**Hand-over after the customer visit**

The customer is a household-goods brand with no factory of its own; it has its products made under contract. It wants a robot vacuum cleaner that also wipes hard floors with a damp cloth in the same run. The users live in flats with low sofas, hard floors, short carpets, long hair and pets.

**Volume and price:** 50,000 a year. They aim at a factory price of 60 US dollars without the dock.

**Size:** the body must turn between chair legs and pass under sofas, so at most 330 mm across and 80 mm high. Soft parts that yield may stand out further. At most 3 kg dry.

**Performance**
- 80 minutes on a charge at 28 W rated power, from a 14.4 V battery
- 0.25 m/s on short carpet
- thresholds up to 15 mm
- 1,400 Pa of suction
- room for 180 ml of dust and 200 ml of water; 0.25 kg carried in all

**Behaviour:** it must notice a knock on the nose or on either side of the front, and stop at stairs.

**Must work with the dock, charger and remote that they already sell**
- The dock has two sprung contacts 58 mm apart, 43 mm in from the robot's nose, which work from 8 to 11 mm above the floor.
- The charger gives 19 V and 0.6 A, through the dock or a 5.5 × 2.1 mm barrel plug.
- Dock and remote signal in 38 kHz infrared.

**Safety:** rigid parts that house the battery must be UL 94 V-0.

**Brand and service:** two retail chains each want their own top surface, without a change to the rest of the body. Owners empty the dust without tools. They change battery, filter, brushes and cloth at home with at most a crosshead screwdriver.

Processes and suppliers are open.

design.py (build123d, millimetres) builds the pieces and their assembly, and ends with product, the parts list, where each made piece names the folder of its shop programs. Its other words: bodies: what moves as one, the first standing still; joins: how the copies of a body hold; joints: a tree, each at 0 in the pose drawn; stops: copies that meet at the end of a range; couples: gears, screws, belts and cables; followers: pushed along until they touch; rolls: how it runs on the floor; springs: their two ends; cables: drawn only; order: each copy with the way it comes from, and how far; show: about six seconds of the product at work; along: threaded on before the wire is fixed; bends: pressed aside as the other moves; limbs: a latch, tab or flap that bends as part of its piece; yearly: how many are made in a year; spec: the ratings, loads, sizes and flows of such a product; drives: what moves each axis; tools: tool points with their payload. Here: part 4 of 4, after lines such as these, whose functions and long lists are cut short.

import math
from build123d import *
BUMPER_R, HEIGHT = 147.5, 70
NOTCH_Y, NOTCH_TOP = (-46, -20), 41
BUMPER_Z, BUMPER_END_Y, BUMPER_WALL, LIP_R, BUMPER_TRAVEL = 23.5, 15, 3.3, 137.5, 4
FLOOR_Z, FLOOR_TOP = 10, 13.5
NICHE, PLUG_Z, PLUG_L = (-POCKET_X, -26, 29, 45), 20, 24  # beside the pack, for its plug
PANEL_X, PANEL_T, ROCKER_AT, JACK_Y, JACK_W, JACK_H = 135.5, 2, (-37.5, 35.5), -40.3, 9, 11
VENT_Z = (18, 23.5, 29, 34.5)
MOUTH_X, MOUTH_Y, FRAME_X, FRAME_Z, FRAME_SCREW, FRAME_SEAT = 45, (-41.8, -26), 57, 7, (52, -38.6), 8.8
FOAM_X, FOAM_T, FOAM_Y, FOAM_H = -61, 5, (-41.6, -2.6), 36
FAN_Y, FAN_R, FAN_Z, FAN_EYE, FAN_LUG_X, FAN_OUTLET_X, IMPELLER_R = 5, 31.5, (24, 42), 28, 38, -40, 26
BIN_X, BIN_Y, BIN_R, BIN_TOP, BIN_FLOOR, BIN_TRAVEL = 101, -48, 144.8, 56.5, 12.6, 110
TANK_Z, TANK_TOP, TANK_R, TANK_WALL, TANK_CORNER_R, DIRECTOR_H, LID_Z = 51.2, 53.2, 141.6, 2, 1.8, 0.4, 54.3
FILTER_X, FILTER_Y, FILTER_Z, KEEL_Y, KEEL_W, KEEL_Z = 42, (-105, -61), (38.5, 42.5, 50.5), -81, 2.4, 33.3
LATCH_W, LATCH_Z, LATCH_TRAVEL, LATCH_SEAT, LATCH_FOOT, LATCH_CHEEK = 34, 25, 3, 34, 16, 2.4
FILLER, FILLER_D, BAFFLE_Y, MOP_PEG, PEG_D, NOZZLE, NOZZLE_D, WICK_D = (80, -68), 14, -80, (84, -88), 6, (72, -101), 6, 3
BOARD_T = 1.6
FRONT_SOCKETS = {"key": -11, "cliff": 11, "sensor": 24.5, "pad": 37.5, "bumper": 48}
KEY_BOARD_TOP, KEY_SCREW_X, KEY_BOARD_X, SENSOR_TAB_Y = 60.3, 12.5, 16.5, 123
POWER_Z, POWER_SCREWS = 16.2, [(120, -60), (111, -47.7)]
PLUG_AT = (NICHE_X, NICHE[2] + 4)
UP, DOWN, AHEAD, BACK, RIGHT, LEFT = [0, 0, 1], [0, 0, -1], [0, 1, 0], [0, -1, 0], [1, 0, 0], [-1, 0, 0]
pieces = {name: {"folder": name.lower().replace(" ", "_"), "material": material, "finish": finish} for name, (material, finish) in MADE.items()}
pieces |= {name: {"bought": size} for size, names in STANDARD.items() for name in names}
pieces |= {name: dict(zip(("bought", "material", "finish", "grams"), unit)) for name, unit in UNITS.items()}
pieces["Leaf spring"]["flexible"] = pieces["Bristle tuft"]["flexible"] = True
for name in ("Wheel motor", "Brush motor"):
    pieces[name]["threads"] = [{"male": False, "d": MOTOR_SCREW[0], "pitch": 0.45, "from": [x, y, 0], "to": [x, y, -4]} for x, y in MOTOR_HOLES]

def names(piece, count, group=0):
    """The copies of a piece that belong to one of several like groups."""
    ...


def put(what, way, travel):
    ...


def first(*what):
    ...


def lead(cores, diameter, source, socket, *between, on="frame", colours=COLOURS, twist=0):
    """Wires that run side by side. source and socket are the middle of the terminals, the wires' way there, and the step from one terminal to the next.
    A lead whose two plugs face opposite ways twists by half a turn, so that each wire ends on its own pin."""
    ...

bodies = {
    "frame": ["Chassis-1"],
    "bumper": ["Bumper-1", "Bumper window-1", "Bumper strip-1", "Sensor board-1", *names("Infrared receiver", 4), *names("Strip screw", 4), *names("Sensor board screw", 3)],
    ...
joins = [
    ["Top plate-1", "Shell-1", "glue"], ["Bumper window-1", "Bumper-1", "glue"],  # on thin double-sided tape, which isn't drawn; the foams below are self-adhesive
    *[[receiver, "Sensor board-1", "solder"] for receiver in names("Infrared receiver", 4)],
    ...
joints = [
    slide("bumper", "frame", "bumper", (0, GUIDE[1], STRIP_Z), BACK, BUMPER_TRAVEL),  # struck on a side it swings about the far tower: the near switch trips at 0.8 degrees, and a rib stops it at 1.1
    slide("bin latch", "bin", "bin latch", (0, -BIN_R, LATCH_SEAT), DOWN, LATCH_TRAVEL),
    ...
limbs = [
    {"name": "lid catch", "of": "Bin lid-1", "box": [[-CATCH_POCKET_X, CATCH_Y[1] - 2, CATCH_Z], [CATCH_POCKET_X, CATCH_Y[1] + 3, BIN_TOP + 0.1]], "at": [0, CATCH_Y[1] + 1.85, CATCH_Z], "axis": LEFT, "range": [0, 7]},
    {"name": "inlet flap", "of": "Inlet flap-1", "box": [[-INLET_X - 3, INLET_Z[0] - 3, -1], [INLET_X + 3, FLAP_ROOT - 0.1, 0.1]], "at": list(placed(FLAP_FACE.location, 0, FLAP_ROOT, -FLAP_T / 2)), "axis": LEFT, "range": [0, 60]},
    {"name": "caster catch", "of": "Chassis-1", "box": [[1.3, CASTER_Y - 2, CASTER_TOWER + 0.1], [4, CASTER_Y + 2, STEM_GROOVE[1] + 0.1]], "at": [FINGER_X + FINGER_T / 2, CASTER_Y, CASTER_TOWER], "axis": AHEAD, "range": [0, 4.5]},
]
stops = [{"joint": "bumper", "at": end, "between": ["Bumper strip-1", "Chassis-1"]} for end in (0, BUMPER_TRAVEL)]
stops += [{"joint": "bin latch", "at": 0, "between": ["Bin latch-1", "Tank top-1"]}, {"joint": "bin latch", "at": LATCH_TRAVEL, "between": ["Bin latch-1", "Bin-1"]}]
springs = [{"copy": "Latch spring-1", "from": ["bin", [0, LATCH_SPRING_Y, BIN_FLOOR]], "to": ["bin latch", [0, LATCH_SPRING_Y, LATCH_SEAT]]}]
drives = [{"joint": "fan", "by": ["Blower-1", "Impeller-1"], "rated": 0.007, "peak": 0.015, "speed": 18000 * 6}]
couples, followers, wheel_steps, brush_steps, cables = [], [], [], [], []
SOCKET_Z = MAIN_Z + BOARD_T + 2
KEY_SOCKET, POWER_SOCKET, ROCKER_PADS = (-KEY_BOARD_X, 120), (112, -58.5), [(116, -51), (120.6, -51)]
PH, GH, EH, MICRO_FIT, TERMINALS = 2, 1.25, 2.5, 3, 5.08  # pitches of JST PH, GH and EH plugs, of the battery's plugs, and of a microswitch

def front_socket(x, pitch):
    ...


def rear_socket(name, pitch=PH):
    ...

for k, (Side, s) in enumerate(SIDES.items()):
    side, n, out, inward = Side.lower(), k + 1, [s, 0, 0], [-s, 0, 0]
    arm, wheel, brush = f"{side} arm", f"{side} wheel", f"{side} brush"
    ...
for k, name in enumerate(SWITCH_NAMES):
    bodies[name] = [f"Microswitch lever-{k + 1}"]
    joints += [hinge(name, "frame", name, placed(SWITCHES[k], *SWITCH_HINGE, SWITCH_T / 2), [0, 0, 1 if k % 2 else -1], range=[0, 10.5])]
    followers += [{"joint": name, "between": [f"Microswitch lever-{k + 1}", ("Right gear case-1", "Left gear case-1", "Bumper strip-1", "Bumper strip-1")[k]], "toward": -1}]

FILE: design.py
board_top = POWER_Z + BOARD_T
plug_x, plug_y = PLUG_AT  # the pack's tail and the robot's lead meet under the door; the lead's loop lets the plug be drawn out
PACK_COLOURS = ("red", "yellow", "black")  # plus, thermistor, minus
cables += lead(3, 1.5, ((plug_x, plug_y + 13.2, 14.4), (0, -1, -0.5), (1.6, 0, 0)), ((plug_x, plug_y, PLUG_Z), UP, (-MICRO_FIT, 0, 0)), colours=PACK_COLOURS)
cables += lead(3, 1.5, ((plug_x, plug_y, PLUG_Z + PLUG_L), UP, (MICRO_FIT, 0, 0)), rear_socket("battery", -MICRO_FIT),
               (plug_x, 26, 51.6), (-40, 12, 51), (-55, 6, 50), (-51, -6, 53), (-38, 0, 56.5), (plug_x - 0.5, 13, 57.6), colours=PACK_COLOURS)
cables += lead(4, 1.1, ((14.5, FAN_Y - 4, 19), RIGHT, (0, 1.2, 0)), rear_socket("fan"), (26, -1, 18.5), (38, -8, 27), (39, -8, 46), (28, -1, 57), (17, 11, 58.5))
cables += lead(3, 1.2, ((*POWER_SOCKET, board_top + 8), UP, (PH, 0, 0)), rear_socket("power"), (POWER_SOCKET[0], -55, 42), (108, -41, 50), (94, -38, 53.5), (68, -28, 54), (44, -6, 54), (32, 12, SOCKET_Z))
cables += lead(1, 1.2, ((120, ROCKER_AT[0], ROCKER_AT[1] + 1.4), UP, (1, 0, 0)), ((*ROCKER_PADS[0], board_top), DOWN, (1, 0, 0)), (119, -42, 41.7), (116.8, -49.5, 36.7), (*ROCKER_PADS[0], 26))
cables += lead(1, 1.2, ((120, ROCKER_AT[0] - 5.25, ROCKER_AT[1]), BACK, (1, 0, 0)), ((*ROCKER_PADS[1], board_top), DOWN, (1, 0, 0)), (120.4, -49, 33), (*ROCKER_PADS[1], 26))
cables += lead(3, 0.9, ((0, 128.3, 24), UP, (GH, 0, 0)), front_socket(FRONT_SOCKETS["cliff"], GH), (0.5, 129, 38), (5, 123, 43.6), (10, 112, 47), (FRONT_SOCKETS["cliff"], 103, 55), twist=180)
cables += lead(8, 0.9, ((0, SENSOR_TAB_Y + 0.8, 49.7), BACK, (GH, 0, 0)), front_socket(FRONT_SOCKETS["sensor"], GH), (5, 114, 50), (17, 109, 53), (FRONT_SOCKETS["sensor"] - 0.5, 102, 57), on="bumper")
cables += lead(5, 0.9, ((KEY_SOCKET[0] + 0.8, KEY_SOCKET[1], 56.5), LEFT, (0, GH, 0)), front_socket(FRONT_SOCKETS["key"], GH), (-22.5, 115, 53), (-20.5, 112, 42), (-16, 107, 36), (-11, 103, 43), (-11, 102.5, 52), twist=180)  # its loop lets the shell be lifted 45 mm to unplug it

order = [
    first("Chassis-1"), {"put": names("Charging pad", 2), "path": [[0, -1, 0], [0, 0, 50]]}, put(names("Pad screw", 2), UP, 40),
    {"group": "caster", "steps": [first("Caster cup-1"), put("Caster stem-1", UP, 10), put("Caster roller-1", DOWN, 20), put("Caster axle-1", RIGHT, 30)]},
    put("@caster", DOWN, 45),
    *[{"group": f"cliff sensor {k + 1}", "steps": [first(f"Cliff sensor holder-{k + 1}"), put(names("Cliff sensor window", 2, k), DOWN, 5)]} for k in range(3)],
    *[put(f"@cliff sensor {k + 1}", UP, 50) for k in range(3)], put(names("Cliff sensor board", 3), UP, 45), put(names("Cliff screw", 3), UP, 45),
    put("Suction duct-1", UP, 50), put(names("Duct screw", 2), UP, 50),
    {"group": "mouth", "steps": [first("Mouth frame-1"), put("Mouth lip-1", UP, 12)]}, put("@mouth", DOWN, 15), put(names("Mouth screw", 2), DOWN, 15),
    {"put": ["Power board-1"], "path": [[-2.6, 0, 0], [0, 0, 50]]}, put(names("Power board screw", 2), UP, 45),
    *wheel_steps, put(names("Housing screw", 4), UP, 40), put(["Power switch-1", "Power rocker-1"], RIGHT, 30),
    *[put([f"Microswitch-{k}", f"Microswitch lever-{k}"], UP, 40) for k in (1, 2)], put(names("Suspension spring", 2), UP, 15),
    *brush_steps,
    put("Blower cradle-1", UP, 50), put(["Blower-1", "Impeller-1"], UP, 50), put("Exhaust foam-1", UP, 50), put("Fan gasket-1", UP, 20), put("Duct gasket-1", AHEAD, 10), put("Fan duct-1", UP, 25), put(names("Blower screw", 2), UP, 25),
    put("Bay gasket-1", BACK, 60), put("Main board-1", UP, 15), put(names("Main board screw", 3), UP, 15),
    put("Bumper strip-1", UP, 50), *[put([f"Microswitch-{k}", f"Microswitch lever-{k}"], UP, 40) for k in (3, 4)],
    put("Leaf spring-1", UP, 35), put(names("Leaf screw", 2), UP, 25), {"group": "sensors", "steps": [first("Sensor board-1"), put(names("Infrared receiver", 4), UP, 10)]}, put("@sensors", UP, 20), put(names("Sensor board screw", 3), UP, 20),
    {"group": "bin", "steps": [
        first("Bin-1"), put("Inlet flap-1", BACK, 10), put(names("Drip nozzle", 2), UP, 55), put(names("Wick", 2), DOWN, 12), put("Latch spring-1", UP, 50), put("Bin latch-1", UP, 40), put("Tank top-1", UP, 15), put("Tank plug-1", UP, 10),
        {"group": "tray", "steps": [first("Filter tray-1"), put("Tray gasket-1", DOWN, 15)]}, put("@tray", UP, 25), put("Filter sponge-1", UP, 20), put("Filter-1", UP, 20),
        {"group": "lid", "steps": [first("Bin lid-1"), put("Lid gasket-1", DOWN, 10)]}, put("@lid", UP, 12), put("Hinge pin-1", RIGHT, 12), put("Hinge pin-2", LEFT, 12),
        {"group": "mop", "steps": [first("Mop cloth-1"), *[put([f"Loop tape-{k}", f"Hook tape-{k}"], UP, 5) for k in (1, 2, 3)], put("Mop holder-1", UP, 10)]}, put("@mop", DOWN, 25)]},
    put("@bin", BACK, BIN_TRAVEL),
    {"group": "top", "steps": [
        first("Shell-1"), put("Key panel-1", UP, 10), put("Top plate-1", UP, 10), put(names("Key", 2), DOWN, 50),
        {"group": "keys", "steps": [first("Key board-1"), *[put([f"Key switch-{k}", f"Key switch button-{k}"], UP, 10) for k in (1, 2)]]}, put("@keys", DOWN, 55), put(names("Key board screw", 2), DOWN, 50)]},
    put("@top", UP, 60), put(names("Shell screw", 6), DOWN, 30),
    {"group": "bumper", "steps": [first("Bumper-1"), put("Bumper window-1", AHEAD, 120)]}, put("@bumper", AHEAD, 135), put(names("Strip screw", 4), DOWN, 25),
    put("Battery plug-1", DOWN, 40), put("Battery-1", DOWN, 50), {"group": "door", "steps": [first("Battery door-1"), put("Battery foam-1", UP, 10)]}, put("@door", DOWN, 15), put(names("Door screw", 2), DOWN, 20),
]

product = {
    "name": "Robot vacuum cleaner and mop", "yearly": 50000,
    "pieces": pieces, "bodies": bodies, "joins": joins, "joints": joints, "limbs": limbs, "stops": stops, "couples": couples, "followers": followers,
    "springs": springs, "bends": [["Leaf spring-1", "Bumper-1"]], "drives": drives, "cables": cables, "order": order,
    "rolls": {"along": AHEAD, "wheels": [["right wheel", "Tyre-1"], ["left wheel", "Tyre-2"], ["caster roller", "Caster roller-1"]]},
    "tools": [{"on": "Bin-1", "at": [0, -90, BIN_FLOOR], "payload_kg": 0.25}],  # a full tank
    "show": [
        {"move": {"inlet flap": 60, "fan": 720}, "seconds": 0.3},
        {"move": {"roll": 400, "right brush": 1440, "left brush": 1440, "fan": 7200}, "seconds": 2.5, "steady": True},
        {"move": {"bumper": BUMPER_TRAVEL}, "seconds": 0.3},
        {"move": {"bumper": 0, "roll": 250, "right brush": 2160, "left brush": 2160, "fan": 10800}, "seconds": 1.2},
        {"move": {"inlet flap": 0, "bin latch": LATCH_TRAVEL}, "seconds": 0.3}, {"move": {"bin": BIN_TRAVEL}, "seconds": 0.9},
        {"move": {"bin": 0}, "seconds": 0.8}, {"move": {"bin latch": 0}, "seconds": 0.2},
    ],
    "spec": {"size": [2 * BUMPER_R, 2 * BUMPER_R, HEIGHT], "grams": 2700, "volts": 14.4, "watts": 28, "run_hours": 1.33,
             "flows": [{"of": "air", "in": [0, sum(MOUTH_Y) / 2, FLOOR_Z], "out": [5, FILTER_Y[0] + 10, FILTER_Z[0] - 0.8], "open": {"inlet flap": 60}, "bore": 5},  # mouth to filter
                       {"of": "air", "in": [0, sum(FILTER_Y) / 2, FILTER_Z[2] + 2], "out": [FOAM_X + 4, FAN_Y - 22, sum(FAN_Z) / 2], "bore": 2.5},  # filter to exhaust foam
                       {"of": "air", "in": [FOAM_X - FOAM_T - 4, FAN_Y - 22, sum(FAN_Z) / 2], "out": [PANEL_T / 2 - PANEL_X, sum(NOTCH_Y) / 2, VENT_Z[1]], "bore": 2.5},  # foam to slots
                       {"of": "water", "bar": 0, "in": [*FILLER, TANK_Z - 8], "out": [*NOZZLE, BIN_FLOOR + 3], "bore": 2}]},  # filler to wick
}
